We want to add a round robot vacuum cleaner to our online shop: one button, a small remote, no app. It's for people in flats with hard floors and thin rugs, many with pets. Plan on 100,000 a year. It has to drive under furniture with 95 mm of clear height and between chair legs 370 mm apart (bristles may bend), and weigh no more than 3 kg. At the front corners it should sweep at least 25 mm beyond its own body. It should travel at 0.2 m/s or more and get over rug edges and flat door strips 5 mm high. It must not drive forwards down the stairs, and it should notice a chair leg before it pushes with more than 5 N.

The electrics run at 14.8 V nominal. Average draw while cleaning is 16 W, and one charge has to last 1.3 hours. I want at least 1,000 Pa of suction with the inlet blocked, and room for 300 ml of dust, up to 0.2 kg. With the dust container out, no finger may reach the fan. The dock already exists. It has two sprung pins 72 mm apart, 55 mm out from its back wall, with tips 12 mm above the floor when free. It gives 19 V at 0.6 A and sends an infrared beacon. The same adapter also has a 5.5 x 2.1 mm plug, which should fit the robot directly.

Everything goes out by parcel carrier, so it must survive a 1 m drop in its carton. Returns worry me most: hair wound round things, blinded sensors, tired batteries. Customers should be able to clear hair and change filters, battery and anything that wears on the floor, with a screwdriver at most.

**Design reasoning**

## What the brief asks of the machine

Energy comes first: 16 W for 1.3 h is 20.8 Wh. Four 18650 lithium cells in series at 2.0 Ah hold 14.8 x 2.0 = 29.6 Wh and weigh 190 g. With a fifth worn away, 29.6 x 0.8 = 23.7 Wh still covers the need. Cells of 1.5 Ah would hold 22.2 Wh, under 7% more than it, and an ageing pack would soon miss it.

A 5 mm edge is the hardest drive case. The robot weighs 2.4 kg empty and 2.6 kg with a full bin. The other cases are a knock at full speed, dust and hair at every shaft, and a parcel drop.

## Choices that set the layout

| Question | Taken | Alternative | Why the alternative loses |
|---|---|---|---|
| Picking up dirt | Suction, fed by two side brushes | Driven main roller | Even 3 W more leaves a worn pack 23.7 / 19 = 1.25 h, and a roller winds up hair |
| Mouth | 76 x 13 mm at the floor | 160 x 13 mm | At 3.7 l/s the air slows from 3.7 to 1.8 m/s |
| Emptying | Bin lifts out under a top lid | Drawer at the rear | The drawer's mouth seal is dragged sideways at each emptying |
| Wheels | Sprung swing arms | Fixed axles | A body stranded on a strip lifts fixed wheels off the floor |

From front to rear, the caster is 117 mm ahead of centre, the battery 71 and the mouth 13. The wheel axle is 13 behind centre and the fan 107. The bin's tub is centred over the axle, so 0.2 kg of dust hardly changes the caster's load.

The fan sets the height. Its motor stands upright from about 13 mm above the floor, and the fan inlet ends at 60.4. Above it come a 2 mm seal gap, the bin and its cover to 75.6, and the lid to 81. The finger hood on the lid reaches 83.

## Wheels that keep pushing

The gear case is itself the arm. It swings about the motor's axis, so the motor leads move little. Three stages, 53/11 x 43/12 x 38/12, give 54.7:1. A motor rated 4 mN m at 4,100 rpm, at 90% a stage, gives 0.16 N m and 75 rpm. On a 65 mm wheel that is 0.25 m/s and 4.9 N of push.

The axle runs in two sintered bronze bushes, and the intermediate gears run on 2 mm steel pins. Meshing gears alternate between acetal and nylon.

An extension spring pulls 9.4 N on a 33 mm horn. With a 52.5 mm arm that is 9.4 x 33 / 52.5 = 5.9 N at the wheel. This is less than the 7.4 N of the body that the wheel carries, so at rest the arm lies on its upper stop. Driving forwards adds 32.5 / 52.5 of the wheel's push: above 2.4 N a wheel, the mouth rises. The push on rugs must be measured, and the spring weakened if it is higher. The wheel can drop 52.5 x sin 24° = 21 mm. There the spring still gives about 3.5 N, and a switch reports the drop.

At a 5 mm edge the caster's 10 mm radius roller needs 1.73 times its load. With a quarter of the weight on it, that is 10.2 N against 9.8 N from both wheels at rated torque. With a full bin each drive wheel needs 9.8 N x 17.3 mm = 0.17 N m against 0.16. A short overload can supply the rest, as the drive's peak is 0.5 N m, but the tyres then need a grip of 17.3 / 27.5 = 0.63. If they slip in the test, their compound must change.

## Sweeping to the wall

Each brush stands 96 mm to the side and 87 ahead, and its tips sweep a radius of about 73. They reach 35 mm beyond the front corner. Inward they come to 23 mm from the centre line, inside the mouth's half width of 38, so dirt lands in its path.

Two stages, 32.7:1 in all, turn them at 150 rpm with 0.03 N m. The hubs are soft and their arms yield at an edge. A felt washer keeps hair from the spindle.

## Air path

The mouth narrows to 66 x 8 mm, where an estimated 3.7 l/s runs at about 7 m/s. The hard mouth sits 6.8 mm above the floor behind a ramp.

A 54 mm impeller at 15,000 rpm has a tip speed of 42 m/s. At 0.6 of air density times speed squared, that is about 1,300 Pa. Air leaves through foam and a slatted grille at the right rear.

The bin stands on the floor of its well and bends two soft lip seals that suction presses shut, and two magnets hold it down. Four parallel bars and a crossbar, all 1.4 mm wide, guard the fan inlet. At 6 mm pitch they leave slots of 6 - 1.4 = 4.6 mm, and the thinnest child's test finger is 5.6 mm thick. Three bars that cross in the middle would leave room for an 8.7 mm circle and let a small child's finger through. The grid keeps about 4.8 of the inlet's 6.6 cm² open; the air flow it costs has to be measured.

## Feeling and seeing

The bumper floats 4 mm back and 3 mm to each side. Two levers carry vanes into light gates, so left, right and head-on knocks differ. At full stroke each lever spring gives about 3.5 N on a 12 mm arm. At the 30 mm finger that is 1.4 N, or 2.8 N for both.

Three infrared sensors look down at the front and front sides. The front one is 32 mm ahead of the trailing caster's contact point, or 0.13 s at full speed. Just after reversing the caster still leads, which leaves 20 mm or 0.08 s, so it must start slowly. The front panes lie almost flush, so a cloth reaches them. The side ones sit where the underside bevels, with one edge about 3 mm deep, so wiping them has to be tested. Three wall sensors and two receivers for dock and remote look through one window in the bumper.

## Pieces, materials, processes

At 100,000 a year nearly every shape is injection moulded. The main walls are 1.8 to 2.5 mm with 0.6 to 1° of draft, and slides are kept to hinges, pin holes, the grille, the bumper and the caster fork.

| Pieces | Material | Process |
|---|---|---|
| Chassis, shell, panel, lid, bumper and strip, wheel gearboxes, carriers, wheels, fan casing, mouth, bin with cover and handle, battery door, switch panel, sensor housings, baffle | ABS | Injection moulding |
| Button, bumper window, sensor panes | PC | Injection moulding |
| Bumper levers, brush gearboxes, caster fork, first, axle and brush gears | Acetal | Injection moulding |
| Pinions, second gears, brush spindles, caster roller, impeller and shroud | PA6 | Injection moulding |
| Filter tray | PP | Injection moulding |
| Tyres, suction lip; brush hubs | TPE; TPU | Injection moulding, hubs over their tufts |
| Bumper guard; two lip seals | NR; EPDM | Rubber moulding |
| Gaskets, battery pad, exhaust foam; washers; inlet flap | Foam; felt; silicone | Die cutting |
| Caster stem | C10C steel | Cold heading, zinc plated |
| Charging contacts | Brass C260 | Stamping, nickel plated |
| Arm and lever springs | Stainless 304 | Coiling |
| Five circuit boards of three kinds | FR4 | Etching and reflow |

Bought parts include five motors, the battery, filter and mesh, switches, sensors, connectors, bushes, pins, magnets, bristle tufts and screws.

## Leads and charging

Power leads run in clips round the bin well. The bumper's lead lies in a loop long enough to plug in with the bumper 70 mm out. Plugs that fit the same socket are pinned alike. Charging leads and drop switches have plugs that don't fit a motor's socket.

The dock pads are 14 x 16 mm at 36 mm each side, 113 ahead of centre and 9.2 above the floor. The dock's pins therefore press in 2.8 mm. With the guard's front, 167.7 ahead, against the dock's wall, they stand 167.7 - 55 = 112.7 ahead. The charger works with a flat pack or with the main switch off.

## Assembly and service

The chassis takes contacts, caster, sensors and mouth, then wheel modules, brush drives, fan, levers, switch panel and main board, all but a few from above. The top, built up with bin and lid, closes with eight screws. The bumper slides on from the front, and eight screws hold its strip.

The owner lifts out bin and filter, snaps the caster roller out downward, and changes a brush with one screw, and the suction lip or the battery with two.

## Check against the brief

| Target | Verdict |
|---|---|
| One button, small remote | Button met; the remote isn't in the model yet and has to be chosen |
| 95 mm height | Met: 83 |
| 370 mm gap | Met: 332 over the bumper guard |
| 3 kg | Met on the mass estimate: 2.4 empty, 2.6 full |
| 25 mm sweep at corners | Met: about 35 |
| 0.2 m/s | Met: 0.25 at rated load |
| 5 mm edges | To be tested; rated torque is slightly short, peak torque suffices if the tyres grip |
| No forward fall on stairs | To be tested on dark floors and at speed |
| Knock under 5 N | To be tested; springs give 2.8, friction and the bumper's inertia add; if over, it must approach slower |
| 1.3 h at 16 W, 14.8 V | To be tested; 29.6 / 16 = 1.85 h on a new pack's nominal capacity, 23.7 / 16 = 1.48 h with a fifth worn away |
| 1,000 Pa | To be tested; about 1,300 expected |
| 300 ml, 0.2 kg | Room met: about 370 ml below the filter; whether dust fills it before it blocks the inlet flap is to be tested |
| Finger and fan | Met: slots 4.6 mm wide, against 5.6 for the thinnest child's test finger |
| Dock and plug | Met on pin spacing, reach and height; 5.5 x 2.1 socket fitted; homing on the beacon to be tested |
| 1 m carton drop | To be tested once the packing is designed |
| Owner's upkeep | Missed for the tyres and for hair wound behind the drive wheels, which need the case opened; met for filter, caster roller, brushes, suction lip and battery; wiping the side sensors to be tested |

Trade-offs I accept, save where a change is named:
- With no roller, deep carpet is cleaned poorly. Pet hair on thin rugs is still to be tested; if it stays, the mouth needs a bristle strip.
- The 2.0 Ah cells take a third longer to charge than 1.5 Ah ones: at the adapter's full power 29.6 / (19 x 0.6) = 2.6 h, and losses add to that.
- With a new filter the fan motor works at about its rated 4 mN m. Its heat has yet to be measured; if too high, the fan must slow, keeping 1,000 Pa.
- Nothing looks down behind, so the controller's program, not in the model yet, must keep reversing short: by the wheel encoders it limits it to the stretch driven forwards since the last start, turn or lift. Spinning wheels count too much, so it also ends at 100 mm, less than the 164 - 13 = 151 mm that the body reaches behind their axle. Only off the dock, where it may have been set by hand, does it back out by 100 mm without having driven forwards, over floor that the manual keeps free of stairs.
- The lid has no latch, so the packing must hold it shut.
- A wheel module comes out only after bumper and top are off, which takes sixteen screws, and its carrier has three more. Worn tyres and hair wound behind a drive wheel are therefore workshop jobs. To end that, each module must come out downward on screws and plugs reached from below, which means reworking its carrier, pivots and well and the leads around it.

The model that follows doesn't have this change to the wheel modules yet, and its release waits for it.

design.py (build123d, millimetres) builds the pieces and their assembly, and ends with product, the parts list, where each made piece names the folder of its shop programs. Its other words: bodies: what moves as one, the first standing still; joins: how the copies of a body hold; joints: a tree, each at 0 in the pose drawn; stops: copies that meet at the end of a range; couples: gears, screws, belts and cables; followers: pushed along until they touch; rolls: how it runs on the floor; springs: their two ends; cables: drawn only; order: each copy with the way it comes from, and how far; show: about six seconds of the product at work; along: threaded on before the wire is fixed; bends: pressed aside as the other moves; limbs: a latch, tab or flap that bends as part of its piece; yearly: how many are made in a year; spec: the ratings, loads, sizes and flows of such a product; drives: what moves each axis; tools: tool points with their payload. Part 1 of 4:

FILE: design.py
"""Round robot vacuum cleaner: two sprung drive wheels, a caster, two side brushes, a suction fan and a bin under a top lid."""

from math import acos, cos, degrees, hypot, pi, radians, sin, sqrt, tan

from build123d import *


# Mouldings
WALL, THIN, BIN_WALL = 2.5, 2.0, 1.8
DRAFT, FINE_DRAFT, SHUT_DRAFT = 1.0, 0.6, 3  # the last at notches and windows, where cavity and core shut on each other
CORNER_R, ROOT_R, GATE_SINK = 1, 0.6, 0.7  # inside corners between walls, roots of ribs and bosses, room for a gate's stub
PLAY, PIN_GRIP, LEAD_IN = 0.3, 0.02, 0.4
BOSS, PILOT, PASS, PILOT_DEEP = 6.4, 2.3, 3.3, 9.5  # for 2.9 thread-forming screws
SMALL_BOSS, SMALL_PILOT, SMALL_PASS = 4.6, 1.7, 2.5  # for 2.2 thread-forming screws

# Levels above the floor
CLEARANCE, LEDGE, DECK, HEIGHT = 10, 17, 76, 81
FLOOR, JOINT, CEILING, UNDER_TOP = CLEARANCE + WALL, LEDGE + WALL, DECK - WALL, HEIGHT - WALL

# Outside
REAR_R, BUMPER_R, TOP_R = 164, 165.3, 155
FRONT_R, FRONT_Y, SIDE_X = 155.3, -3, 152.4  # inner front wall, set back and flattened for the bumper's strokes
SHOULDER, RIM_TOP, RIM_R, RIM_LAND = 75, 78.2, 156, 1.5
END_SLANT, END_ROUND, BUMPER_END, WALL_END = 28, 2, 0, -7  # the ends of bumper and rear wall, at the outer radius
SEAM_Y, SEAM_GAP = 45, 1
BUTTON_Y, BUTTON_SIZE, BUTTON_CORNER, BUTTON_BULGE = 109, 23, 6.5, 0.6
BUTTON_STROKE, BUTTON_LIFT, TACT_TRAVEL = 0.7, 0.5, 1  # its flange lands on the deck before the switch is at its end
BUTTON_FOOT = DECK + BUTTON_STROKE
GRIP_R, GRIP_BLEND, GRIP_RISE, GRIP_Y = 11, 3.5, 2, -158
RECESS_ANGLE, RECESS_WIDTH, RECESS_TOP, RECESS_R = -20.2, 38, 38, 156
GRILLE_ANGLE, GRILLE_WIDTH, GRILLE_Z, SLOTS, SLOT_PITCH, SLOT_HEIGHT = -56.5, 60, 26, 9, 5.4, 3
GUARD_Z, GUARD_HEIGHT, GUARD_PROUD, GUARD_END = 25, 8, 2.5, 8.5
WINDOW_HALF, WINDOW_Z, WINDOW_TOP, WINDOW_LAP = 66, 45, 63, 2.5  # infrared window

# Chassis
DISH_Y, DISH_R, DISH_RUN = -9, 142, 8
RIB, RIB_HIGH = 1.5, 3
FLOOR_RIBS = [(0, 101, 37.5, 37.5), (0, 114, -64, -64), (0, 104, -100, -100), (0, 48, -130, -130), (87, 87, -100, 37.5), (48, 48, -130, -64), (55, 55, 37.5, 104), (55, 74, 104, 104)]
CASE_SCREWS, TOWER_TOP = [(68, 121), (62, 45), (118, -82), (34, -150)], 48
CELL_R, CELL_LENGTH, BATTERY_Y = 9.25, 70, 71
POCKET_HALF, POCKET_DEEP, POCKET_TOP, PAD_THICK = 36.5, 20.2, 50.5, 1.5  # the pack has 0.8 of room all round, and the pad keeps it still
DOOR_SCREW, DOOR_LAP, DIMPLE_TOP = (46, 61), 2.5, 15
NICHE_HALF, NICHE_REAR, NICHE_TOP, COUPLER_AT, COUPLER_UP, COUPLER_DOWN = 28, 40.5, 40, (2, 44.7), 8, 14
CONTACT_AT, CONTACT_WIDE, CONTACT_LONG, CONTACT_Z, CONTACT_SHEET, CONTACT_BEND, CONTACT_TAG, CONTACT_FLANGE, CONTACT_HOLE = (36, 113), 14, 16, 9.2, 0.5, 0.8, 4, 9, 13
CONTACT_RISE, TAB_WIDE, TAB_LONG, RECEPTACLE_LONG = 4.3, 2.8, 7, 14  # DIN 46244 tab 2.8 x 0.5
MOUTH_Y, MOUTH_HALF, MOUTH_DEEP, MOUTH_TOP, MOUTH_SCREW_X, LIP_THICK, LIP_FREE = 13, 40, 8.5, 30.2, 48, 1.2, 1.4
MOUTH_Z, MOUTH_RAMP, MOUTH_CUP, MOUTH_SEAT = CLEARANCE - LIP_THICK - THIN, 8.5, 9.4, 9.4
INLET_HALF, INLET_DEEP = 33, 4
DROP_SENSORS = [(0, 143, 0), (124.5, 73, -58.5), (-124.5, 73, 58.5)]
SENSOR_LONG, SENSOR_WIDE, SENSOR_TOP, SENSOR_SCREW, SENSOR_PITCH, SENSOR_SOCKET = 16, 7, 33, -8.5, 7, (-6.3, -7)
PANE_X, PANE_LONG, PANE_WIDE, PANE_FLANGE = 4.2, 5.2, 4.8, 1
# Wire clips on the floor: place, and the way in which the power leads run through them
WIRE, CLIP_FLOOR, CLIP_TOP = 1.5, 15.6, 24
SIDE_CLIPS, SWITCH_CLIP, FAN_CLIPS = [(52, 31, 0), (74, 31, 0), (92, 14, -90), (92, -22, -90)], (106, -57, 0), [(-58, -71, 0), (-15, -74, 0)]

# Bumper
BUMPER_WALL, BUMPER_FOOT, BUMPER_STROKE, SIDE_STROKE = WALL, LEDGE - PLAY, 4, 3
CORNER_ANGLES, CORNER_STROKE = (50, 130), 3.4  # a slanted knock trips the near lever first, and ends on a corner stop
HOOK_X, HOOK_Y, LUG_TOP = 159.7, 5.5, 23
SKID_X, SKID_REAR, SKID_FRONT, SKID_Z = 147.2, -2, 10, DECK + 0.1
STRIP_SCREW_R, STRIP_ANGLES, STRIP_BOSS_TOP = 160.4, range(20, 180, 20), 26
TONGUE_X, TONGUE_WIDE, TONGUE_THICK, TONGUE_Y = 41, 12, 3, 141
LEVER_AT, LEVER_Z, LEVER_TIP_X, LEVER_TIP_R, LEVER_TAIL, LEVER_HUB, LEVER_POST = (25, 138), 38, 55, 2, 12, 10, 5
LEVER_SEAT_X, LEVER_THICK, VANE_AT, GATE_AT = 8, 3, (17, -3.05), (42, 131.8)  # the vane covers the gate's whole slit from 5 degrees on
EYE_BOARD_Y, EYE_BOARD_HALF, EYE_SCREW_X, EYE_SOCKET, BAY_HALF, BAY_TOP = 148, 38, 22, (0, -4.5), 62.5, 69
EYE_Z, BAFFLE_WALL = (WINDOW_Z + WINDOW_TOP) / 2, 1.4

# Wheel modules. Each gear stage: module, pinion's teeth, wheel's teeth
AXLE_Y, WHEEL_R, RIM_D, TYRE_STRETCH, TYRE_RING, WHEEL_WIDE, ARM_X = -13, 32.5, 55, 0.7, 0.5, 16, 120
WHEEL_STAGES, BRUSH_STAGES = [(0.5, 11, 53), (0.6, 12, 43), (0.8, 12, 38)], [(0.5, 11, 60), (0.5, 10, 60)]
PRESSURE_ANGLE, SHIFT, BACKLASH = 20, 0.4, 0.1
WHEEL_SHAFTS = [sum(m * (a + b) / 2 for m, a, b in WHEEL_STAGES[:k]) for k in (1, 2, 3)]
ARM = WHEEL_SHAFTS[-1]
PIVOT_Y, ARM_DROP = AXLE_Y + ARM, 24
NOSE_R, HEEL_R, BOX_DEEP, ARM_WIDE = 16, 18.5, 16, 18
LEVELS = [(2.6, 5.6), (6.2, 10), (10.6, 15.4)]
GEAR_HUB_R, GEAR_GATE_R, AXLE_GATE_R = 4.6, 3.7, 2.9  # a gear's gate lies outside the boss that takes its thrust, the axle's in a corner of its hexagon
BOX_SCREWS = [(-24, 14.4), (-24, -14.4), (-ARM - 13.4, 13.4), (-ARM - 13.4, -13.4)]
SLEEVE_D, TRUNNION_D, AXLE_D, AXLE_FLATS, PIN_D = 28.6, 8, 9, 7.5, 2
WHEEL_PINION_Z, BRUSH_PINION_Z, PINION_LEAD = 2.3, 3.6, 0.25  # each is pressed home against the end of its shaft's flat
PINION_STOP = 3.7  # a post beside each motor shaft keeps its pinion from walking off
BUSH_D, BUSH_LONG, BUSH_GRIP, PIN_FLOOR = 12, 3, 0.08, 0.8
BUSH_LEVELS = [LEVELS[1][0] - PLAY - BUSH_LONG, BOX_DEEP]
HORN_LONG, HORN_WIDE, HORN_THICK, HORN_EYE = 33, 9, 3.5, 2.5
HORN_X, ANCHOR_Y, SPRING_Z = ARM_X + BOX_DEEP - HORN_THICK / 2, -28, WHEEL_R + HORN_LONG
ANCHOR_D, ANCHOR_NECK, ANCHOR_TOP = 7, 4.8, SPRING_Z + 1
TYRE_ROOM, WELL_CORNER = 3, 1.4
WELL_X, WELL_STEP, WELL_OUT, WELL_REAR, WELL_FRONT = 100.5, ARM_X + 1.2, ARM_X + ARM_WIDE + 0.7, AXLE_Y - WHEEL_R - TYRE_ROOM, PIVOT_Y + NOSE_R + 0.8
ROOF = WHEEL_R + HEEL_R
CARRIER_SCREWS, EAR_TURNS, ROOF_CLIP = [(93, -38), (106, 64.2), (148.5, -24)], (0, -90, 180), (126, 32, -90)
EAR_WIDE, EAR_REACH, GUSSET_HIGH, SPIGOT = 9.8, 7, 16, 1.2
SWITCH_PEG_PITCH, SWITCH_THICK, SWITCH_DEEP, PLUNGER_OUT, PLUNGER_STROKE = 6.5, 5.8, 6.5, 2.2, 0.8
MOTOR_D, MOTOR_LONG, MOTOR_HOLES, MOTOR_BOSS, SHAFT_D, SHAFT_FLAT = 24.4, 30.8, 17, 6.4, 2, 0.75  # 370 frame, two M3 holes 17 apart
MOTOR_THREAD, MOTOR_VENT = 2.5, 3  # a screw goes 2 into a motor
FLAT_MOTOR_D, FLAT_MOTOR_LONG = 32, 19.5  # 500 frame, ordered with the same two holes

# Side brushes, standing with their arms under the body
BRUSH_AT, BRUSH_REACH, BRUSH_TURN, BRUSH_DROOP, BRUSH_ARM = (96, 87), 73, 128, 10, 26
BRUSH_SHAFTS = [sum(m * (a + b) / 2 for m, a, b in BRUSH_STAGES[k:]) for k in (1, 0)]
BRUSH_BOX_Z, BRUSH_BOX_TOP, BRUSH_BOX_R, BRUSH_EAR, BRUSH_SPINDLE_D = 20, 32, 18.3, 22.5, 7
HUB_Z, HUB_TOP, HUB_R, HUB_FLATS, TUFT_Z, FELT_THICK = 5.5, 12.4, 11, 5, 9.1, 1
TUFT_PRESS = 4.6  # the floor bends the tips up by so much
CUP_TOP = HUB_TOP + FELT_THICK + 0.2

# Caster
CASTER_Y, CASTER_R, SOCKET_TOP, STEM_D, STEM_BOSS_TOP = 117, 17.5, 28.3, 4, 40
ROLLER_R, ROLLER_WIDE, TRAIL, FORK_ROOF, SKIRT_Z, FORK_NOTCH_TOP, CASTER_AXLE = 10, 12, 6, 22, 13.5, 19, 18

# Fan
FAN_AT, FAN_Z, FAN_TOP, IMPELLER_R, EYE_R, BLADES, BLADE_Z, BLADE_TOP = (26, -107), 44, 55.6, 27, 14.5, 9, 48.7, 53.6
FAN_EARS, GROMMET_HIGH, FAN_MOUTH = [(52, 82), (47.5, 217), (44.5, 292)], 6, 32.5
FAN_MOTOR_Z, FAN_SHAFT, NECK_GAP, SCROLL_R = FAN_Z - 0.5, 9, 0.5, 34.5
FOAM_R, FOAM_THICK, FOAM_HALF, FOAM_TOP, FOAM_GUIDE = 150, 5, 30, 71.5, 56  # 14 clear of the outlet, so that the air spreads over the whole pad
SEAL_HIGH, SEAL_SQUEEZED, SEAL_FOOT, SEAL_WIDE, SEAL_LIP, SEAL_SLANT = 2.5, 2, 2, 4.2, 0.5, 60

# Bin and its well
TUB_HALF, TUB_REAR, TUB_FRONT, TUB_Z, STEP_Y = 78, -56, 30, 15.5, -4.5
BIN_REAR, BIN_LEDGE, SHELF, BIN_TOP = -132, 3, 62.4, 73.8
WELL_GAP, WELL_WALL, WELL_SHELF = 1.2, 2.2, SHELF - SEAL_SQUEEZED
STEP_Z = MOUTH_TOP + SEAL_SQUEEZED
GASKET_THICK, GASKET_SQUEEZED, GASKET_WIDE, BEAD_WIDE, BEAD_HIGH = 2, 1.5, 3, 1, 0.7  # only a narrow bead presses each gasket
BIN_RIM, TRAY_Z = BIN_TOP - GASKET_SQUEEZED, SHELF + BIN_WALL + GASKET_SQUEEZED + BEAD_HIGH
FILTER_Y, FILTER_LONG, FILTER_WIDE, FILTER_HIGH, TRAY_TOP = -13, 116, 52, 11, TRAY_Z + 1.6
FILTER_Z, TRAY_GRIP_X, PULL_HALF, PULL_HIGH = TRAY_TOP - FILTER_HIGH, 68, 12, 5
MAGNET_AT, MAGNET_D, MAGNET_HIGH, STRIKE_D, STRIKE_THICK = (55, -30), 10, 2, 12, 1
KNUCKLE_Y, KNUCKLE_Z, KNUCKLE_X, KNUCKLE_R, KNUCKLE_WIDE, COVER_SWING = 38, 72.5, 43, 2.6, 7, 278
BIN_LIFT, BIN_GATE = 400, (0, -30)
FLAP_PEGS, FLAP_PEG_Y = (-28, 0, 28), 23.2
HANDLE_X, HANDLE_Y, HANDLE_Z, HANDLE_LONG, HANDLE_BAR, HANDLE_THICK, HANDLE_SWING = 84.1, -35, 71, 34, 9, 2.4, 154
LATCH_Y, LATCH_HALF, LATCH_THICK, LATCH_LONG, BARB, BARB_HALF, LATCH_SWING = BIN_REAR - 2.3, 6, 1.3, 10.4, 1.4, 3, 7
BARB_Z = BIN_TOP - LATCH_LONG - 0.1

# Lid hinges and front panel
HINGE_X, HINGE_Y, HINGE_Z, HINGE_WIDE, HINGE_PIN, HINGE_LONG = 88, SEAM_Y + 14.5, 75, 14, 3, 26
NECK_R, NECK_THICK, LID_SWING = 16, 4.8, 100
PANEL_SCREWS, PANEL_BOSS_Z = [(112, 64), (69, 54.5), (78, 106)], 70

# Boards
PCB, BOARD_Z, BOARD_HALF, BOARD_REAR, BOARD_FRONT, BOARD_BAY, BOARD_EAR = 1.6, 59, 56, 62, 122, 33, 138
BOARD_SCREWS, TACT_HIGH, LAMP_AT, BEEPER_AT = [(34, 82), (12, 107)], 5, (4, 104), (33, 106)
# JST side-entry headers: pitch, length beyond each end pin, depth behind and ahead of the pin row, height
SERIES = {"PH": (2, 1.95, 1.35, 6.25, 4.8), "XH": (2.5, 2.45, 2.3, 9.2, 6.1), "EH": (2.5, 2.5, 1.5, 6.7, 4.2)}
# Sockets: reference, series, ways, middle of the pin row, direction of the mouth. Only those that are pinned alike take the same plug
SOCKETS = [
    ("J1", "XH", 3, (2, 71.5), -90), ("J2", "XH", 2, (24, 71.5), -90), ("J3", "PH", 4, (14, 68.5), -90), ("J4", "PH", 2, (-27, 68.5), -90),
    ("J5", "PH", 5, (49.5, 72), 0), ("J6", "EH", 2, (49.3, 84), 0), ("J7", "PH", 2, (49.5, 93), 0), ("J8", "PH", 3, (49.5, 103), 0),
    ("J9", "PH", 5, (-49.5, 72), 180), ("J10", "EH", 2, (-49.3, 84), 180), ("J11", "PH", 2, (-49.5, 93), 180), ("J12", "PH", 3, (-49.5, 103), 180),
    ("J13", "PH", 3, (-22, 115.5), 90), ("J14", "PH", 4, (22, 115.5), 90), ("J15", "PH", 8, (0, 115.5), 90),
]
UPRIGHT_HIGH = 8  # JST PH, top entry, with its plug
ROCKER_T, JACK_T, SWITCH_Z, RECESS_EAR = -6.5, 11.5, 29, RECESS_WIDTH / 2 + 6
CHEEK_LEAN = (RECESS_TOP + THIN - JOINT) * tan(radians(SHUT_DRAFT))  # the switch panel's cheeks follow the notch in the wall


# ---------------------------------------------------------------- sketches and features

def both(points):
    """The points and their mirror images on the left."""
    return [(side * x, y) for side in SIDES for x, y in points]


def polar(radius, angle):
    return radius * cos(radians(angle)), radius * sin(radians(angle))


def lean(height, draft=DRAFT):
    return height * tan(radians(draft))


def oblong(x0, x1, y0, y1, radius=0):
    face = Face(Wire.make_polygon([(min(x0, x1), y0), (max(x0, x1), y0), (max(x0, x1), y1), (min(x0, x1), y1)]))
    return face.fillet_2d(radius, face.vertices()) if radius else face


def outline(points, radius=0):
    face = Face(Wire.make_polygon(points))
    face = face if face.normal_at().Z > 0 else Face(Wire.make_polygon(points[::-1]))
    return face.fillet_2d(radius, face.vertices()) if radius else face


def mirrored(points):
    return [*points, *((-x, y) for x, y in points[::-1])]


def long_hole(diameter):
    """A slot along x that takes up the scatter of the distance between two posts."""
    with BuildSketch() as slot:
        SlotCenterToCenter(2 * PLAY, diameter)
    return slot.sketch


def rounded(face, outward, inward):
    """The face with one radius at its outward corners and another at its inward ones; None leaves them."""
    radii = []
    for vertex in face.vertices():
        a, b = (e % 0 if (e @ 0 - Vector(vertex)).length < 1e-4 else -(e % 1) for e in face.edges() if vertex in e.vertices())
        if a.get_angle(b) < 170:
            radii.append((Vector(vertex), outward if face.is_inside(Vector(vertex) + (a + b) * 0.1) else inward))
    for at, radius in radii:
        if radius:
            face = face.fillet_2d(radius, [face.vertices().sort_by_distance(at)[0]])
    return face


def inside_corners(solid):
    """The edges at which two faces meet in a sharp inside corner."""
    first, corners = {}, ShapeList()
    for face in solid.faces():
        for edge in face.edges():
            normal = face.normal_at(edge @ 0.5)
            if edge in first and normal.cross(edge % 0.5).dot(first[edge]) > 0.1:
                corners.append(edge)
            first[edge] = normal
    return corners


def prism(sketch, base, tip, draft=DRAFT, mode=Mode.ADD, radius=0):
    """The sketch at height base, drawn up or down to tip and narrowing by the draft; the radius rounds the edges at its tip."""
    solids = [Solid.extrude(f.moved(Pos(0, 0, base)), (0, 0, tip - base)) for f in sketch.faces()]
    if draft:
        neutral = Plane((0, 0, base), z_dir=(0, 0, tip - base))
        solids = [s.draft([f for f in s.faces() if abs(f.normal_at().Z) < 0.5], neutral, draft) for s in solids]
    if radius:
        solids = [s.fillet(radius, s.edges().filter_by_position(Axis.Z, tip - 0.01, tip + 0.01)) for s in solids]
    add(solids, mode=mode)


def pocket(sketch, mouth, floor, draft=DRAFT, radius=0):
    prism(sketch, mouth, floor, draft, Mode.SUBTRACT, radius)


def posts(points, diameter, base, tip, draft=FINE_DRAFT, mode=Mode.ADD):
    """Round posts of that diameter at their tip, widening toward the base."""
    high, radius = abs(tip - base), diameter / 2
    planes = [Plane((x, y, base), z_dir=(0, 0, 1 if tip > base else -1)) for x, y in points]
    add([Solid.make_cone(radius + lean(high, draft), radius, high, p) if draft else Solid.make_cylinder(radius, high, p) for p in planes], mode=mode)


def holes(points, diameter, mouth, floor, draft=0):
    posts(points, diameter, mouth, floor, draft, Mode.SUBTRACT)


def pilots(points, diameter, mouth, floor):
    """Cored holes for thread-forming screws, of that diameter at their mouth."""
    holes(points, diameter - 2 * lean(abs(floor - mouth), FINE_DRAFT), mouth, floor, FINE_DRAFT)


def stepped_pilots(points, diameter, top, foot):
    """A short pilot in the top of a tall post, which is cored out from its foot."""
    way = 1 if foot > top else -1
    pilots(points, diameter, top, top + way * PILOT_DEEP)
    holes(points, 3, foot, top + way * (PILOT_DEEP + 1.8), FINE_DRAFT)


def rod(start, way, diameter, length, mode=Mode.ADD):
    add(Solid.make_cylinder(diameter / 2, length, Plane(start, z_dir=way)), mode=mode)


def turned(profile, at=(0, 0), mode=Mode.ADD):
    """A profile of (radius, height) corners, revolved about an upright axis; a third number rounds its corner."""
    corners = [(at[0], at[1] - r, z) for r, z, *_ in profile]
    face = Face(Wire.make_polygon(corners))
    for corner, (_, _, *radius) in zip(corners, profile):
        if radius:
            face = face.fillet_2d(*radius, [face.vertices().sort_by_distance(corner)[0]])
    add(Solid.revolve(face, 360, Axis((*at, 0), (0, 0, 1))), mode=mode)


def bosses(points, diameter, floor, tip, draft=FINE_DRAFT, radius=ROOT_R):
    """Posts of that diameter at their tip, which flare into the floor that they stand on."""
    root, sunk = diameter / 2 + lean(abs(tip - floor), draft), floor + (0.5 if floor > tip else -0.5)
    with BuildPart(mode=Mode.PRIVATE) as boss:
        turned([(0, sunk), (root + radius + 0.1, sunk), (root + radius + 0.1, floor), (root, floor, radius), (diameter / 2, tip), (0, tip)])
    add([boss.part.moved(Pos(*at)) for at in points])


def rib(sketch, floor, tip, draft=FINE_DRAFT, radius=ROOT_R):
    """A rib or block that flares into the floor that it stands on."""
    bounds, reach = sketch.bounding_box(), radius + 0.1
    with BuildPart(mode=Mode.PRIVATE) as standing:
        prism(oblong(bounds.min.X - reach, bounds.max.X + reach, bounds.min.Y - reach, bounds.max.Y + reach), floor, floor + (0.5 if floor > tip else -0.5), 0)
        prism(sketch, floor, tip, draft)
        fillet(inside_corners(standing.part), radius)
    add(standing.part)


def bores(points, diameter, mouth, floor, draft=FINE_DRAFT, radius=CORNER_R):
    """Blind holes of that diameter at their floor, with a radius round it."""
    with BuildPart(mode=Mode.PRIVATE) as bore:
        turned([(0, mouth), (diameter / 2 + lean(abs(floor - mouth), draft), mouth), (diameter / 2, floor, radius), (0, floor)])
    add([bore.part.moved(Pos(*at)) for at in points], mode=Mode.SUBTRACT)


def lead_ins(points, diameter, mouth, floor, size=LEAD_IN):
    """Chamfers at the mouths of holes."""
    foot = mouth + (size if floor > mouth else -size)
    for at in points:
        turned([(0, mouth), (diameter / 2 + size, mouth), (diameter / 2, foot), (0, foot)], at, Mode.SUBTRACT)


def funnel(lower, base, upper, tip, mode=Mode.ADD):
    loft([lower.moved(Pos(0, 0, base)), upper.moved(Pos(0, 0, tip))], ruled=True, mode=mode)


def wire_clip(base, floor, top):
    """Two barbed fingers; the cores run along x, one above the other."""
    half = WIRE / 2
    with BuildPart() as clip:
        prism(oblong(-2, 2, -half - 1.7, half + 1.7), base, top, FINE_DRAFT)
        with BuildSketch(Plane.YZ):
            add(outline(mirrored([(half + 0.03, floor), (half + 0.11, top - 2.1), (half - 0.1, top - 1.6), (half + 0.6, top)])))
        extrude(amount=3, both=True, mode=Mode.SUBTRACT)
    return clip.part


def handed(x, y, turn, side=1):
    """A place with a heading, or its mirror image on the left."""
    return Pos(side * x, y) * Rot(0, 0, 90 + side * (turn - 90))


MIDDLE, SIDES = [(0, 0)], (1, -1)


# ---------------------------------------------------------------- chassis

def slant(end, x):
    """Where a wall's slanted end crosses x."""
    return end - (REAR_R - x) * tan(radians(END_SLANT))


def behind(end, far=-200):
    """All that lies between the two slanted ends and y = far."""
    return outline(mirrored([(140, slant(end, 140)), (180, slant(end, 180)), (180, far)]))


def front_plan(grow):
    """The inner front wall; its flats let the bumper give sideways."""
    with BuildSketch() as plan:
        with Locations((0, FRONT_Y)):
            Circle(FRONT_R + grow)
        Rectangle(2 * (SIDE_X + grow), 4 * FRONT_R, mode=Mode.INTERSECT)
    return plan.sketch


def well_plan(grow, side=1):
    """The room of a wheel and its arm."""
    x, out, step, rear, heel, front = WELL_X - grow, WELL_OUT + grow, WELL_STEP + grow, WELL_REAR - grow, AXLE_Y - HEEL_R - 1 - grow, WELL_FRONT + grow
    corners = [(x, rear), (step, rear), (step, heel), (out + 2.3, heel), (out + 2.3, PIVOT_Y - 12 + grow), (out, PIVOT_Y - 8 + grow), (out, front), (x, front)]
    return rounded(outline([(side * a, b) for a, b in corners]), WELL_CORNER + grow, WELL_CORNER + THIN - grow)


def door_plan(grow):
    with BuildSketch() as plan:
        add(oblong(-POCKET_HALF - 3 - grow, POCKET_HALF + 3 + grow, BATTERY_Y - POCKET_DEEP - DOOR_LAP - grow, BATTERY_Y + POCKET_DEEP + DOOR_LAP + grow, 3 + grow))
        add(oblong(-NICHE_HALF - 3 - grow, NICHE_HALF + 3 + grow, NICHE_REAR - DOOR_LAP - grow, BATTERY_Y, 3 + grow))
        with Locations((0, DOOR_SCREW[1])):
            SlotCenterToCenter(2 * DOOR_SCREW[0], 14 + 2 * grow)
    return plan.sketch


def coupler_plan(grow):
    return oblong(-4.75 - grow, 4.75 + grow, -3 - grow, 3 + grow)


def fan_ears():
    return [(FAN_AT[0] + x, FAN_AT[1] + y) for x, y in (polar(r, a + GRILLE_ANGLE) for r, a in FAN_EARS)]


def brush_ears():
    return both([(BRUSH_AT[0] - BRUSH_SHAFTS[0], BRUSH_AT[1] + y) for y in (BRUSH_EAR, -BRUSH_EAR)])


def sensor_places():
    return [Pos(x, y) * Rot(0, 0, turn) for x, y, turn in DROP_SENSORS]


def sensor_screws():
    return [tuple((place * Pos(0, SENSOR_SCREW)).position)[:2] for place in sensor_places()]


def pane_plan(grow):
    return oblong(-PANE_LONG / 2 - grow, PANE_LONG / 2 + grow, -PANE_WIDE / 2 - grow, PANE_WIDE / 2 + grow, 0.6)


def make_chassis():
    root, caster, towers = CLEARANCE + 1, [(0, CASTER_Y)], both(CASE_SCREWS)
    contact_screws, mouth_screws = both([(CONTACT_AT[0], CONTACT_AT[1] + CONTACT_HOLE)]), both([(MOUTH_SCREW_X, MOUTH_Y)])
    socket_roof, pocket_roof, rebate, fan_seat = SOCKET_TOP + WALL, POCKET_TOP + WALL, CLEARANCE + THIN, FAN_Z - 2
    spring_y, contact_seat = LEVER_AT[1] - LEVER_TAIL, CONTACT_Z + CONTACT_RISE + CONTACT_SHEET
    with BuildPart() as part:
        # Dished floor and ledge, with a hook on each side that keeps the bumper and a nose at each corner that stops it
        turned([(0, CLEARANCE), (180, CLEARANCE), (180, JOINT), (DISH_R + DISH_RUN - 1, JOINT, WALL), (DISH_R - 1, FLOOR, WALL), (0, FLOOR)], (0, DISH_Y))
        # Wheel wells, with the lower halves of the pivot bearings; towers of the case screws, caster socket, posts of brush drives and bumper levers, brush cups
        for side in SIDES:
            prism(well_plan(THIN + lean(WHEEL_R - root, FINE_DRAFT), side), root, WHEEL_R, FINE_DRAFT)
        posts(towers, 10.6, root, TOWER_TOP)
        posts(caster, 2 * (CASTER_R + 1 + WALL), root, socket_roof, DRAFT)
        posts(brush_ears(), BOSS - 0.4, root, BRUSH_BOX_TOP - WALL)
        posts(both([LEVER_AT]), 7.2, root, LEVER_Z - LEVER_HUB / 2 - 0.1)
        fillet(inside_corners(part.part), CORNER_R)
        bosses(both([BRUSH_AT]), 2 * (HUB_R + 1 + THIN), FLOOR, CUP_TOP + THIN, radius=CORNER_R)
        with BuildSketch() as plan:
            Circle(REAR_R)
            add(behind(WALL_END), mode=Mode.INTERSECT)
            add(front_plan(0))
            for side in SIDES:
                add(outline([(side * 150, HOOK_Y), (side * HOOK_X, HOOK_Y), (side * HOOK_X, HOOK_Y + 3), (side * 150, HOOK_Y + 15)]))
            with Locations(*(Rot(0, 0, a) for a in CORNER_ANGLES)):
                add(oblong(145, BUMPER_R - BUMPER_WALL - CORNER_STROKE, -4, 4, 2))
        prism(plan.sketch, 0, HEIGHT, 0, Mode.INTERSECT)
        # Lip that locates the rear wall
        with BuildSketch() as lip:
            Circle(REAR_R - WALL - PLAY)
            Circle(REAR_R - WALL - PLAY - 1.5, mode=Mode.SUBTRACT)
            add(oblong(-180, 180, -180, -85), mode=Mode.INTERSECT)
        prism(lip.sketch, JOINT - 0.5, JOINT + 2, 0)
        # Posts of the wheel carriers, tied to the wells
        bosses(both(CARRIER_SCREWS), BOSS, FLOOR, WHEEL_R + SPIGOT)
        with Locations(*(handed(*at, turn, side) for at, turn in zip(CARRIER_SCREWS, EAR_TURNS) for side in SIDES)):
            prism(oblong(0, EAR_REACH, -0.9, 0.9), root, WHEEL_R - 0.5, FINE_DRAFT)
        # Battery pocket with the niche for its lead, the door's rebate and its screw bosses
        rib(door_plan(THIN), FLOOR, rebate + WALL, DRAFT)
        with BuildPart() as housing:
            prism(door_plan(THIN - 0.1), root, rebate + WALL, 0)
            prism(oblong(-POCKET_HALF - WALL, POCKET_HALF + WALL, BATTERY_Y - POCKET_DEEP - WALL, BATTERY_Y + POCKET_DEEP + WALL, 4.5), root, pocket_roof, radius=CORNER_R + WALL)
            prism(oblong(-NICHE_HALF - WALL, NICHE_HALF + WALL, NICHE_REAR - WALL, BATTERY_Y, 4.5), root, NICHE_TOP + WALL, radius=CORNER_R + WALL)
            fillet(inside_corners(housing.part).filter_by(lambda e: e.center().Z > rebate + WALL - 0.1), CORNER_R)
        posts(both([DOOR_SCREW]), 14.4, root, DIMPLE_TOP + 2.2)
        bosses(both([DOOR_SCREW]), BOSS, DIMPLE_TOP + 2.2, DIMPLE_TOP + 8)
        # The caster stem's bearing and the seats of the two lever springs, on the socket's roof
        bosses(caster, 9, socket_roof, STEM_BOSS_TOP, radius=CORNER_R)
        for side in SIDES:
            prism(oblong(side * (LEVER_SEAT_X - 2), side * (LEVER_SEAT_X + 5), spring_y - 4.6, spring_y + 4.6), socket_roof - 1, LEVER_Z + 4, FINE_DRAFT)
            pocket(oblong(side * (LEVER_SEAT_X - 0.04), side * (LEVER_SEAT_X + 8), spring_y - 2.8, spring_y + 2.8), LEVER_Z + 4, LEVER_Z - 2.6, FINE_DRAFT)
            pocket(oblong(side * (LEVER_SEAT_X + 0.5), side * (LEVER_SEAT_X + 3.2), spring_y - 2.4, spring_y + 2.4), LEVER_Z, socket_roof, FINE_DRAFT)
        # Pivots of the bumper levers; posts of the main board, fan, contacts and mouth
        posts(both(BOARD_SCREWS[:1]), BOSS, POCKET_TOP - 2, BOARD_Z)
        bosses(both(BOARD_SCREWS[1:]), BOSS - 0.5, socket_roof, BOARD_Z)
        posts(both([LEVER_AT]), LEVER_POST - 0.2, LEVER_Z - LEVER_HUB / 2 - 1, LEVER_Z + LEVER_HUB / 2 + 0.2)
        bosses(fan_ears(), BOSS - 0.6, FLOOR, fan_seat)
        posts(contact_screws, SMALL_BOSS + 0.4, root, contact_seat + 8.5)
        with Locations(*both([CONTACT_AT])):
            prism(oblong(-CONTACT_WIDE / 2 - 2.2, CONTACT_WIDE / 2 + 2.2, CONTACT_LONG / 2 - 3.4, CONTACT_LONG / 2 + CONTACT_FLANGE + 2.3, 2), root, contact_seat + THIN)
        posts(mouth_screws, MOUTH_CUP + 4, root, MOUTH_SEAT + BIN_WALL + THIN)
        bosses(mouth_screws, BOSS, MOUTH_SEAT + BIN_WALL + THIN, JOINT)
        # Drop sensor pockets
        with Locations(*sensor_places()):
            prism(oblong(-SENSOR_LONG / 2 - 1.9, SENSOR_LONG / 2 + 1.9, -SENSOR_WIDE / 2 - 1.9, SENSOR_WIDE / 2 + 1.9, 1.5), root, SENSOR_TOP - 5, FINE_DRAFT)
        posts(sensor_screws()[:1], SMALL_BOSS + 0.4, SOCKET_TOP + 1, SENSOR_TOP)
        posts(sensor_screws()[1:], SMALL_BOSS + 0.4, root, SENSOR_TOP)
        with Locations(*sensor_places()[1:]):
            prism(oblong(-2.3, 2.3, SENSOR_SCREW, -SENSOR_WIDE / 2 - 1), root, SENSOR_TOP - 5, FINE_DRAFT)
        # End stops of the bumper's tongues
        for x in (TONGUE_X, -TONGUE_X):
            half, stop = TONGUE_WIDE / 2 + SIDE_STROKE, TONGUE_Y - BUMPER_STROKE
            prism(oblong(x - half, x + half, stop - WALL, stop), LEDGE, JOINT + 3, 0)
        # Channels for the exhaust foam and for the switch panel
        with Locations(*(Rot(0, 0, GRILLE_ANGLE) * Pos(0, y) for y in (FOAM_HALF - 1, 1 - FOAM_HALF))):
            prism(oblong(FOAM_R - 2, FOAM_R + FOAM_THICK + 2, -3, 3), root, FOAM_GUIDE, FINE_DRAFT)
        with Locations(Rot(0, 0, GRILLE_ANGLE)):
            pocket(oblong(FOAM_R - 0.1, FOAM_R + FOAM_THICK + 0.1, -FOAM_HALF, FOAM_HALF), FOAM_GUIDE, JOINT, FINE_DRAFT)
        with Locations(Rot(0, 0, RECESS_ANGLE)):
            for side in SIDES:
                prism(oblong(RECESS_R - THIN - 2, RECESS_R + 2, side * (RECESS_WIDTH / 2 + THIN + CHEEK_LEAN + 0.4), side * (RECESS_EAR + 2)), root, SWITCH_Z + 3, FINE_DRAFT)
            pocket(oblong(RECESS_R - THIN - 0.2, RECESS_R + 0.2, -RECESS_EAR - 0.3, RECESS_EAR + 0.3), SWITCH_Z + 3, JOINT, FINE_DRAFT)
        # Ribs that stiffen the floor
        with BuildSketch(mode=Mode.PRIVATE) as ribs:
            for side in SIDES:
                for x0, x1, y0, y1 in FLOOR_RIBS:
                    add(oblong(side * x0 - RIB / 2 * side, side * x1 + RIB / 2 * side, y0 - RIB / 2, y1 + RIB / 2))
            with Locations(FAN_AT):
                Circle(MOTOR_D / 2 + 8, mode=Mode.SUBTRACT)
        prism(ribs.sketch, root, FLOOR + RIB_HIGH, 0)
        # Clips that keep the power leads clear of the bin well and the encoders
        clip = wire_clip(root, CLIP_FLOOR, CLIP_TOP)
        with Locations(*(handed(*at, side) for at in SIDE_CLIPS for side in SIDES), *(handed(*at) for at in (SWITCH_CLIP, *FAN_CLIPS))):
            add(clip)
        # The bevelled underside
        turned([(DISH_R, CLEARANCE), (DISH_R + DISH_RUN, LEDGE, WALL), (185, LEDGE), (185, 0), (DISH_R, 0)], (0, DISH_Y), Mode.SUBTRACT)
        bosses(both([BRUSH_AT]), 15.4, CUP_TOP + THIN, BRUSH_BOX_Z)
        # Rooms
        for side in SIDES:
            pocket(well_plan(0, side), WHEEL_R, FLOOR, FINE_DRAFT)
            pocket(oblong(side * (WELL_X + 0.3), side * (WELL_STEP - 0.3), WELL_REAR + 0.3, AXLE_Y + WHEEL_R + 7.5), FLOOR + 1, CLEARANCE - 1, 0)
            with BuildSketch(mode=Mode.PRIVATE) as opening:
                add(well_plan(-0.1, side))
                add(oblong(side * (ARM_X - 0.7), side * 180, AXLE_Y - HEEL_R - 0.6, 100), mode=Mode.INTERSECT)
            pocket(opening.sketch, JOINT + 1, CLEARANCE - 1, 0)
            rod((side * (WELL_X + 1), PIVOT_Y, WHEEL_R), (-side, 0, 0), SLEEVE_D + PLAY, 5, Mode.SUBTRACT)
            rod((side * (WELL_OUT - 1), PIVOT_Y, WHEEL_R), (side, 0, 0), TRUNNION_D + PLAY, 5, Mode.SUBTRACT)
        pocket(door_plan(PLAY) + oblong(-4, 4, BATTERY_Y, BATTERY_Y + POCKET_DEEP + DOOR_LAP + GATE_SINK, 1), CLEARANCE, rebate, 0)  # with room for the stub of the door's gate
        pocket(oblong(-POCKET_HALF, POCKET_HALF, BATTERY_Y - POCKET_DEEP, BATTERY_Y + POCKET_DEEP, 2), CLEARANCE, POCKET_TOP, radius=CORNER_R)
        pocket(oblong(-NICHE_HALF, NICHE_HALF, NICHE_REAR, BATTERY_Y, 2), CLEARANCE, NICHE_TOP, radius=ROOT_R)
        holes(both([DOOR_SCREW]), 10.4, CLEARANCE, DIMPLE_TOP, DRAFT)
        bores(caster, 2 * (CASTER_R + 1), CLEARANCE - 1, SOCKET_TOP, DRAFT)
        bores(towers, 6.8, CLEARANCE - 1, TOWER_TOP - WALL, radius=ROOT_R)
        holes(both([BRUSH_AT]), 11.4, BRUSH_BOX_Z, CLEARANCE, FINE_DRAFT)
        bores(both([BRUSH_AT]), 2 * (HUB_R + 1), CLEARANCE, CUP_TOP, DRAFT)
        holes(mouth_screws, MOUTH_CUP + PLAY, CLEARANCE, MOUTH_SEAT + BIN_WALL)
        holes([FAN_AT], MOTOR_D + 4, FLOOR, FAN_MOTOR_Z - MOTOR_LONG - 1)
        with Locations(*sensor_places()):
            pocket(oblong(-SENSOR_LONG / 2 - 0.2, SENSOR_LONG / 2 + 0.2, -SENSOR_WIDE / 2 - 0.2, SENSOR_WIDE / 2 + 0.2), SENSOR_TOP - 5, JOINT, FINE_DRAFT)
            with Locations(*both([(PANE_X, 0)])):
                pocket(pane_plan(0.2), CLEARANCE, JOINT + 1, FINE_DRAFT)
        # Openings for the mouth and the battery's coupler; each contact has a slot for its tag and a recess for its flange
        pocket(oblong(-MOUTH_HALF - PLAY, MOUTH_HALF + PLAY, MOUTH_Y - MOUTH_DEEP - PLAY, MOUTH_Y + MOUTH_DEEP + PLAY, 4), CLEARANCE, FLOOR, 0)
        with Locations(*both([CONTACT_AT])):
            wide, end = CONTACT_WIDE / 2 + PLAY, CONTACT_LONG / 2
            pocket(oblong(-wide, wide, -end - PLAY, 1.3 - end), CLEARANCE, FLOOR, 0)
            pocket(oblong(-wide, wide, end - 1.4, end + CONTACT_FLANGE + PLAY), CLEARANCE, contact_seat)
        with Locations(COUPLER_AT):
            pocket(coupler_plan(0.05), NICHE_TOP, NICHE_TOP + WALL, 0)
        # Holes
        holes(caster, STEM_D + 0.12, SOCKET_TOP, STEM_BOSS_TOP, FINE_DRAFT)
        holes(towers, PASS, TOWER_TOP, TOWER_TOP - WALL)
        stepped_pilots(both(CARRIER_SCREWS), PILOT, WHEEL_R + SPIGOT, CLEARANCE)
        pilots(both([DOOR_SCREW]), PILOT, DIMPLE_TOP, DIMPLE_TOP + 8)
        pilots(both(BOARD_SCREWS[:1]), PILOT, BOARD_Z, POCKET_TOP + 1.4)
        stepped_pilots(both(BOARD_SCREWS[1:]), PILOT, BOARD_Z, SOCKET_TOP)
        stepped_pilots(both([LEVER_AT]), SMALL_PILOT + 0.05, LEVER_Z + LEVER_HUB / 2 + 0.2, CLEARANCE)
        stepped_pilots(fan_ears(), PILOT, fan_seat, CLEARANCE)
        stepped_pilots(brush_ears(), PILOT, BRUSH_BOX_TOP - WALL, CLEARANCE)
        pilots(mouth_screws, PILOT, MOUTH_SEAT + BIN_WALL, JOINT - 1.6)
        pilots(contact_screws, SMALL_PILOT, contact_seat, contact_seat + 7)
        holes(sensor_screws(), SMALL_PILOT, SENSOR_TOP, SENSOR_TOP - 7)
    return part.part


def make_battery_door():
    with BuildPart() as part:
        prism(door_plan(0), CLEARANCE, CLEARANCE + THIN, 0)
        for y in (BATTERY_Y - 18, BATTERY_Y + 18):
            prism(oblong(3 - POCKET_HALF, POCKET_HALF - 3, y - RIB / 2, y + RIB / 2), CLEARANCE + 1, CLEARANCE + THIN + 4)
        posts(both([DOOR_SCREW]), 9.8, CLEARANCE + 1, DIMPLE_TOP, DRAFT)
        holes(both([DOOR_SCREW]), 6.4, CLEARANCE, DIMPLE_TOP - THIN, DRAFT)
        holes(both([DOOR_SCREW]), PASS, CLEARANCE, DIMPLE_TOP)
    return part.part


def make_battery_pad():
    with BuildPart() as part:
        prism(oblong(-28, 28, -14, 14, 3), 0, PAD_THICK, 0)
    return part.part


def make_contact():
    """Charging contact: a pad that the floor backs, a push-on tab at the rear and a screw flange at the front. Origin under the middle of the pad."""
    t, half, rise, top = CONTACT_SHEET, CONTACT_LONG / 2, CONTACT_RISE, CONTACT_TAG + TAB_LONG
    with BuildPart() as part:
        with BuildSketch(Plane.YZ):
            with BuildLine():
                FilletPolyline((t / 2 - half, top), (t / 2 - half, t / 2), (half - t / 2, t / 2), (half - t / 2, rise + t / 2), (half + CONTACT_FLANGE, rise + t / 2), radius=CONTACT_BEND + t / 2)
            trace(line_width=t)
        extrude(amount=CONTACT_WIDE / 2, both=True)
        for side in SIDES:
            pocket(oblong(side * TAB_WIDE / 2, side * CONTACT_WIDE, -half - 1, 1 - half), top, CONTACT_TAG, 0)
        holes([(0, CONTACT_HOLE)], SMALL_PASS, rise + 1, rise - 1)
    return part.part


def make_sensor_housing():
    foot = JOINT + PANE_FLANGE
    with BuildPart() as part:
        prism(oblong(-SENSOR_LONG / 2, SENSOR_LONG / 2, -SENSOR_WIDE / 2, SENSOR_WIDE / 2, 0.8), SENSOR_TOP, foot, FINE_DRAFT)
        prism(oblong(-0.6, 0.6, 0.3 - SENSOR_WIDE / 2, SENSOR_WIDE / 2 - 0.3), foot, JOINT, 0)
        for side in SIDES:
            pocket(oblong(side * 0.7, side * (SENSOR_LONG / 2 - 1.4), 1.3 - SENSOR_WIDE / 2, SENSOR_WIDE / 2 - 1.3, 0.6), SENSOR_TOP, foot, FINE_DRAFT)
    return part.part


def make_sensor_pane():
    """Shuts a tunnel against dust, where a cloth can reach it; the housing keeps it down by its flange."""
    with BuildPart() as part:
        prism(pane_plan(0.8), JOINT, JOINT + PANE_FLANGE, 0)
        prism(pane_plan(0), JOINT, LEDGE + 0.2)
    return part.part


def mouth_plan(grow):
    return oblong(-MOUTH_HALF - grow, MOUTH_HALF + grow, -MOUTH_DEEP - grow, MOUTH_DEEP + grow, 4 + grow)


def mouth_flange():
    return oblong(-MOUTH_SCREW_X - 7, MOUTH_SCREW_X + 7, -MOUTH_DEEP - 4, MOUTH_DEEP + 4, 4)


def inlet_plan(grow):
    return oblong(-INLET_HALF - grow, INLET_HALF + grow, -INLET_DEEP - grow, INLET_DEEP + grow, 3 + grow)


def mouth_ramp():
    """Foot and nose of the ramp, as (y, z)."""
    return [(MOUTH_DEEP + 4, MOUTH_Z), (MOUTH_DEEP + 4 + MOUTH_RAMP, CLEARANCE - 0.6)]


def make_mouth():
    """A funnel that speeds the air up, with sunk screws and a ramp that lifts the robot over a sill."""
    seat, screws, (foot, nose) = CLEARANCE - LIP_THICK, both([(MOUTH_SCREW_X, 0)]), mouth_ramp()
    with BuildPart() as part:
        prism(mouth_flange(), MOUTH_Z, seat, 0)
        funnel(mouth_plan(0), seat, inlet_plan(SEAL_FOOT + 0.2), MOUTH_TOP)
        fillet(inside_corners(part.part), CORNER_R)
        with BuildSketch(Plane.YZ):
            Polygon((foot[0] - 4, MOUTH_Z), foot, nose, (nose[0], CLEARANCE), (foot[0] + 1, CLEARANCE), (foot[0] + 0.5, seat), (foot[0] - 4, seat), align=None)
        extrude(amount=MOUTH_SCREW_X + 7, both=True)
        posts(screws, MOUTH_CUP, seat, MOUTH_SEAT + BIN_WALL, 0)
        funnel(mouth_plan(-THIN), MOUTH_Z, inlet_plan(0), MOUTH_TOP, Mode.SUBTRACT)
        holes(screws, 6.2, MOUTH_Z, MOUTH_SEAT)
        holes(screws, PASS, MOUTH_SEAT, MOUTH_SEAT + BIN_WALL)
    return part.part


def make_lip():
    """Gasket of the mouth, with the blade that wipes the floor behind it."""
    rear = -MOUTH_DEEP - 4 - PLAY
    with BuildPart() as part:
        prism(mouth_flange(), CLEARANCE - LIP_FREE, CLEARANCE, 0)
        with BuildSketch(Plane.YZ):
            Polygon((rear - 1.6, CLEARANCE), (rear - 1.1, 0.4), (rear - 0.4, 0.4), (rear, CLEARANCE - LIP_FREE), (rear + 1, CLEARANCE - LIP_FREE), (rear + 1, CLEARANCE), align=None)
        extrude(amount=MOUTH_HALF + 4, both=True)
        pocket(mouth_plan(CORNER_R), CLEARANCE, CLEARANCE - LIP_FREE, 0)
        holes(both([(MOUTH_SCREW_X, 0)]), MOUTH_CUP + 0.1, CLEARANCE, CLEARANCE - LIP_FREE)
    return part.part

def lip_seal(plan):
    """A soft lip that leans outward: the bin bends it with about 1 N, and the suction then presses it on."""
    tip = SEAL_HIGH - SEAL_LIP
    root = tip - (SEAL_WIDE - SEAL_FOOT) / tan(radians(SEAL_SLANT))
    with BuildPart() as part:
        prism(plan(SEAL_FOOT), 0, root, 0)
        funnel(plan(SEAL_FOOT), root, plan(SEAL_WIDE), tip)
        prism(plan(SEAL_WIDE), tip, SEAL_HIGH, 0)
        pocket(plan(SEAL_WIDE - 0.6), SEAL_HIGH, root + 0.1, SEAL_SLANT)
        pocket(plan(0.2), SEAL_HIGH, 0, 0)
    return part.part


def make_mouth_seal():
    return lip_seal(inlet_plan)


def make_switch_panel():
    """Floor and cheeks of the side recess. Origin on its face, z outward."""
    half, low, high = RECESS_WIDTH / 2, JOINT - SWITCH_Z, RECESS_TOP - SWITCH_Z
    with BuildPart() as part:
        prism(oblong(-RECESS_EAR, RECESS_EAR, low, high + THIN), -THIN, 0, 0)
        prism(outline(mirrored([(half, high), (half, low), (half + THIN + CHEEK_LEAN, low), (half + THIN, high + THIN)])), 0, 9, DRAFT)
        rod((0, -30, -RECESS_R), (0, 1, 0), 2 * REAR_R - 0.6, 60, Mode.INTERSECT)
        pocket(oblong(ROCKER_T - 9.55, ROCKER_T + 9.55, -6.4, 6.4), -THIN, 0, 0)  # cut-out for a 21 x 15 rocker
        holes([(JACK_T, 0)], 8.2, -THIN, 0)  # for a 5.5 x 2.1 socket with an M8 thread
    return part.part


# ---------------------------------------------------------------- upper shell and top

def rim_profile(foot_r, foot, inner):
    """The outer wall with its narrow land and the sloping rim, in to radius inner."""
    r = foot_r - lean(SHOULDER - foot)
    return [(foot_r, foot), (r, SHOULDER), (r - 0.5, SHOULDER + 0.5), (r - RIM_LAND, SHOULDER + 0.5), (r - RIM_LAND - 0.4, SHOULDER + 1), (inner + 0.8, RIM_TOP), (inner, RIM_TOP)]


def tub_plan(grow):
    return oblong(-TUB_HALF - grow, TUB_HALF + grow, TUB_REAR - grow, TUB_FRONT + grow, 12 + grow)


def tub(grow, top, floor, step, radius, step_radius):
    """The room of the tub, which steps up over the mouth, with its lower edges and the corner under the step rounded."""
    with BuildPart(mode=Mode.PRIVATE) as room:
        prism(tub_plan(grow), top, floor)
        pocket(oblong(-90, 90, STEP_Y + grow, 50), floor, step)
        fillet(inside_corners(room.part), step_radius)
        walls = room.faces().filter_by(lambda f: abs(f.center().X) > TUB_HALF - 10 or f.center().Y < TUB_REAR + 5 or f.center().Y > TUB_FRONT - 5)
        lower = [e for e in room.edges() if e.center().Z < top - 1 and sum(e in f.edges() for f in walls) == 1]
        fillet(lower + room.edges().filter_by(Axis.X).group_by(Axis.Z)[0].sort_by(Axis.Y)[-1:], radius)
    return room.part


def bin_plan(grow):
    x = TUB_HALF + BIN_LEDGE + grow
    return outline(mirrored([(x, TUB_FRONT + BIN_LEDGE + grow), (x, -80 - grow / 4), (55 + 0.6 * grow, BIN_REAR - grow)]), 15 + grow)


def bin_well_plan(grow):
    """The bin's room with finger recesses, and bays for its handle, knuckles and latch."""
    bays = [oblong(side * 70, side * (95 + grow), HANDLE_Y - HANDLE_LONG - 3 - grow, HANDLE_Y + HANDLE_LONG + 3 + grow, 5 + grow) for side in SIDES]
    bays += [oblong(side * (KNUCKLE_X - KNUCKLE_WIDE - 2 - grow), side * (KNUCKLE_X + KNUCKLE_WIDE + 2 + grow), 20, KNUCKLE_Y + 6 + grow, WELL_CORNER + grow) for side in SIDES]
    with BuildSketch() as plan:
        add([bin_plan(WELL_GAP + grow), *bays, oblong(-12 - grow, 12 + grow, BIN_REAR - 7 - grow, BIN_REAR + 10, WELL_CORNER + grow)])
    return rounded(plan.face(), None, WELL_CORNER + WELL_WALL - grow)


def bay_plan(grow):
    """Foot of the opening behind the bumper's window."""
    half = BAY_HALF + lean(BAY_TOP - JOINT, SHUT_DRAFT) + grow
    return oblong(-half, half, 128, 170)


def recess_plan(grow):
    """Foot of the notch that takes the switch panel."""
    half = RECESS_WIDTH / 2 + THIN + CHEEK_LEAN + grow
    return oblong(RECESS_R - 6, 175, -half, half)


def make_shell():
    wall_top = REAR_R - lean(SHOULDER - JOINT)
    hinges, trough = both([(HINGE_X, HINGE_Y)]), NECK_R + NECK_THICK + 1
    with BuildPart() as part:
        # Rear wall and rim, closed by the slanted ends; front wall and deck
        turned([(0, JOINT), *rim_profile(REAR_R, JOINT, RIM_R - 0.4), (RIM_R - 0.5, DECK, ROOT_R), (0, DECK)])
        prism(behind(WALL_END), JOINT, HEIGHT, FINE_DRAFT, Mode.INTERSECT)
        prism(front_plan(0), JOINT, DECK)
        fillet(inside_corners(part.part).filter_by(lambda e: e.length > SHOULDER / 2 and JOINT + 1 < e.center().Z < CEILING - 5), CORNER_R)
        with BuildPart(mode=Mode.SUBTRACT) as room:
            turned([(0, JOINT), (REAR_R - WALL, JOINT), (wall_top - WALL, CEILING - 0.5, 2), (RIM_R + 1, CEILING + 1.2, 2), (RIM_R - 1.5, CEILING, 2), (0, CEILING)])
            prism(behind(WALL_END - WALL), JOINT, HEIGHT, FINE_DRAFT, Mode.INTERSECT)
            fillet(room.edges().filter_by(lambda e: abs(e.center().X) > RIM_R and JOINT + 1 < e.center().Z < CEILING - 5), CORNER_R)
            prism(front_plan(-THIN), JOINT, CEILING, radius=CORNER_R)
        # Bin well, stepped over the mouth
        prism(bin_well_plan(WELL_WALL), DECK, WELL_SHELF - WELL_WALL, radius=CORNER_R)
        add(tub(WELL_GAP + WELL_WALL, WELL_SHELF, TUB_Z - WELL_WALL, MOUTH_TOP - WELL_WALL, CORNER_R + WELL_WALL, CORNER_R))
        fillet(inside_corners(part.part).filter_by(lambda e: e.center().Z > WELL_SHELF - 5 and hypot(e.center().X, e.center().Y) < -BIN_REAR + 14), CORNER_R)
        pocket(bin_well_plan(0), DECK, WELL_SHELF, radius=CORNER_R)
        add(tub(WELL_GAP, WELL_SHELF, TUB_Z, MOUTH_TOP, CORNER_R, CORNER_R + WELL_WALL), mode=Mode.SUBTRACT)
        with Locations((0, MOUTH_Y)):
            pocket(inlet_plan(SEAL_WIDE + PLAY), MOUTH_TOP, MOUTH_TOP - WELL_WALL, 0)
        holes(both([MAGNET_AT]), STRIKE_D + 0.15, TUB_Z, TUB_Z - STRIKE_THICK - 0.1)
        turned([(0, TUB_Z), (8, TUB_Z), (6, TUB_Z - GATE_SINK), (0, TUB_Z - GATE_SINK)], BIN_GATE, Mode.SUBTRACT)  # room for the stub of the bin's gate
        holes([FAN_AT], 2 * EYE_R + 17, WELL_SHELF, WELL_SHELF - WELL_WALL)
        # Troughs of the lid's hinges, with cradles for the pins
        with Locations(*hinges):
            half = HINGE_WIDE / 2 + 0.6
            rib(oblong(-half - THIN, half + THIN, -trough - THIN, 9 + THIN, WELL_CORNER + THIN), CEILING, HINGE_Z - trough - THIN, radius=CORNER_R)
            prism(oblong(-HINGE_LONG / 2 - 2.2, HINGE_LONG / 2 + 2.2, -3.4, 3.4), DECK, HINGE_Z - HINGE_PIN / 2 - THIN, DRAFT)
            pocket(oblong(-half, half, -trough, 9, WELL_CORNER), DECK, HINGE_Z - trough, FINE_DRAFT, CORNER_R)
            pocket(oblong(-HINGE_LONG / 2 - PLAY, HINGE_LONG / 2 + PLAY, -HINGE_PIN / 2 - 0.1, HINGE_PIN / 2 + 0.1), DECK, HINGE_Z - HINGE_PIN / 2, 0)
        # Bosses of the case screws, sockets for the panel's bosses, guide of the button, holes over lamp and beeper
        bosses(both(CASE_SCREWS), BOSS - 0.2, CEILING, TOWER_TOP)
        stepped_pilots(both(CASE_SCREWS), PILOT, TOWER_TOP, DECK)
        bosses(both(PANEL_SCREWS), BOSS + 4, CEILING, PANEL_BOSS_Z - THIN, DRAFT)
        holes(both(PANEL_SCREWS), BOSS - 0.1, DECK, PANEL_BOSS_Z, DRAFT)
        holes(both(PANEL_SCREWS), PASS, PANEL_BOSS_Z, PANEL_BOSS_Z - THIN)
        bosses([(0, BUTTON_Y)], 7, CEILING, CEILING - 3)
        holes([(0, BUTTON_Y)], 3.7, DECK, CEILING - 3, FINE_DRAFT)
        holes([LAMP_AT, BEEPER_AT], 4, DECK, CEILING)
        # Props beside the button, which pass a foot's load through two board screws to the chassis
        bosses(both(BOARD_SCREWS[1:]), 3.6, CEILING, BOARD_Z + PCB + 2.5)
        # Ribs under the deck; the short ones keep the drop switches and the exhaust foam down
        for side in SIDES:
            rib(oblong(side * (HORN_X + 4.2), side * (HORN_X + 6.2), drop_switch_y() - SWITCH_DEEP, drop_switch_y()), CEILING, ROOF + THIN + SWITCH_THICK + 0.1)
            rib(oblong(side * 96, side * 140, -58.9, -57.1), CEILING, CEILING - 6)
            rib(oblong(side * 71.5, side * 108, -106.9, -105.1), CEILING, CEILING - 6)
        with Locations(Rot(0, 0, GRILLE_ANGLE)):
            prism(oblong(FOAM_R + 1.6, FOAM_R + 3.4, -12, 12), CEILING + 1, FOAM_TOP, FINE_DRAFT)
        # Bay behind the bumper's window, side recess and exhaust grille
        pocket(bay_plan(0), JOINT, BAY_TOP, SHUT_DRAFT)
        with Locations(Rot(0, 0, RECESS_ANGLE)):
            pocket(recess_plan(0.15), JOINT, RECESS_TOP + THIN + 0.1, SHUT_DRAFT)
        with Locations(*(Rot(0, 0, GRILLE_ANGLE) * Pos(0, 0, GRILLE_Z + k * SLOT_PITCH) * Rot(0, 90, 0) for k in range(SLOTS))):
            pocket(oblong(-SLOT_HEIGHT / 2 - 0.1, SLOT_HEIGHT / 2 + 0.1, -GRILLE_WIDTH / 2, GRILLE_WIDTH / 2), REAR_R + 2, REAR_R - 8, DRAFT)
    return part.part


def top_plan(radius, y0, y1, half=200):
    with BuildSketch() as plan:
        Circle(radius)
        add(oblong(-half, half, y0, y1), mode=Mode.INTERSECT)
    return plan.sketch


def button_plan(grow):
    """A rounded square with gently bowed sides."""
    half = BUTTON_SIZE / 2 + grow
    corner = half - 2.4 * BUTTON_BULGE
    with BuildSketch() as plan:
        with BuildLine():
            for turn in range(0, 360, 90):
                ThreePointArc(*(Vector(p).rotate(Axis.Z, turn) for p in ((corner, -corner), (half, 0), (corner, corner))))
        make_face()
        fillet(plan.vertices(), BUTTON_CORNER + grow)
    return plan.sketch
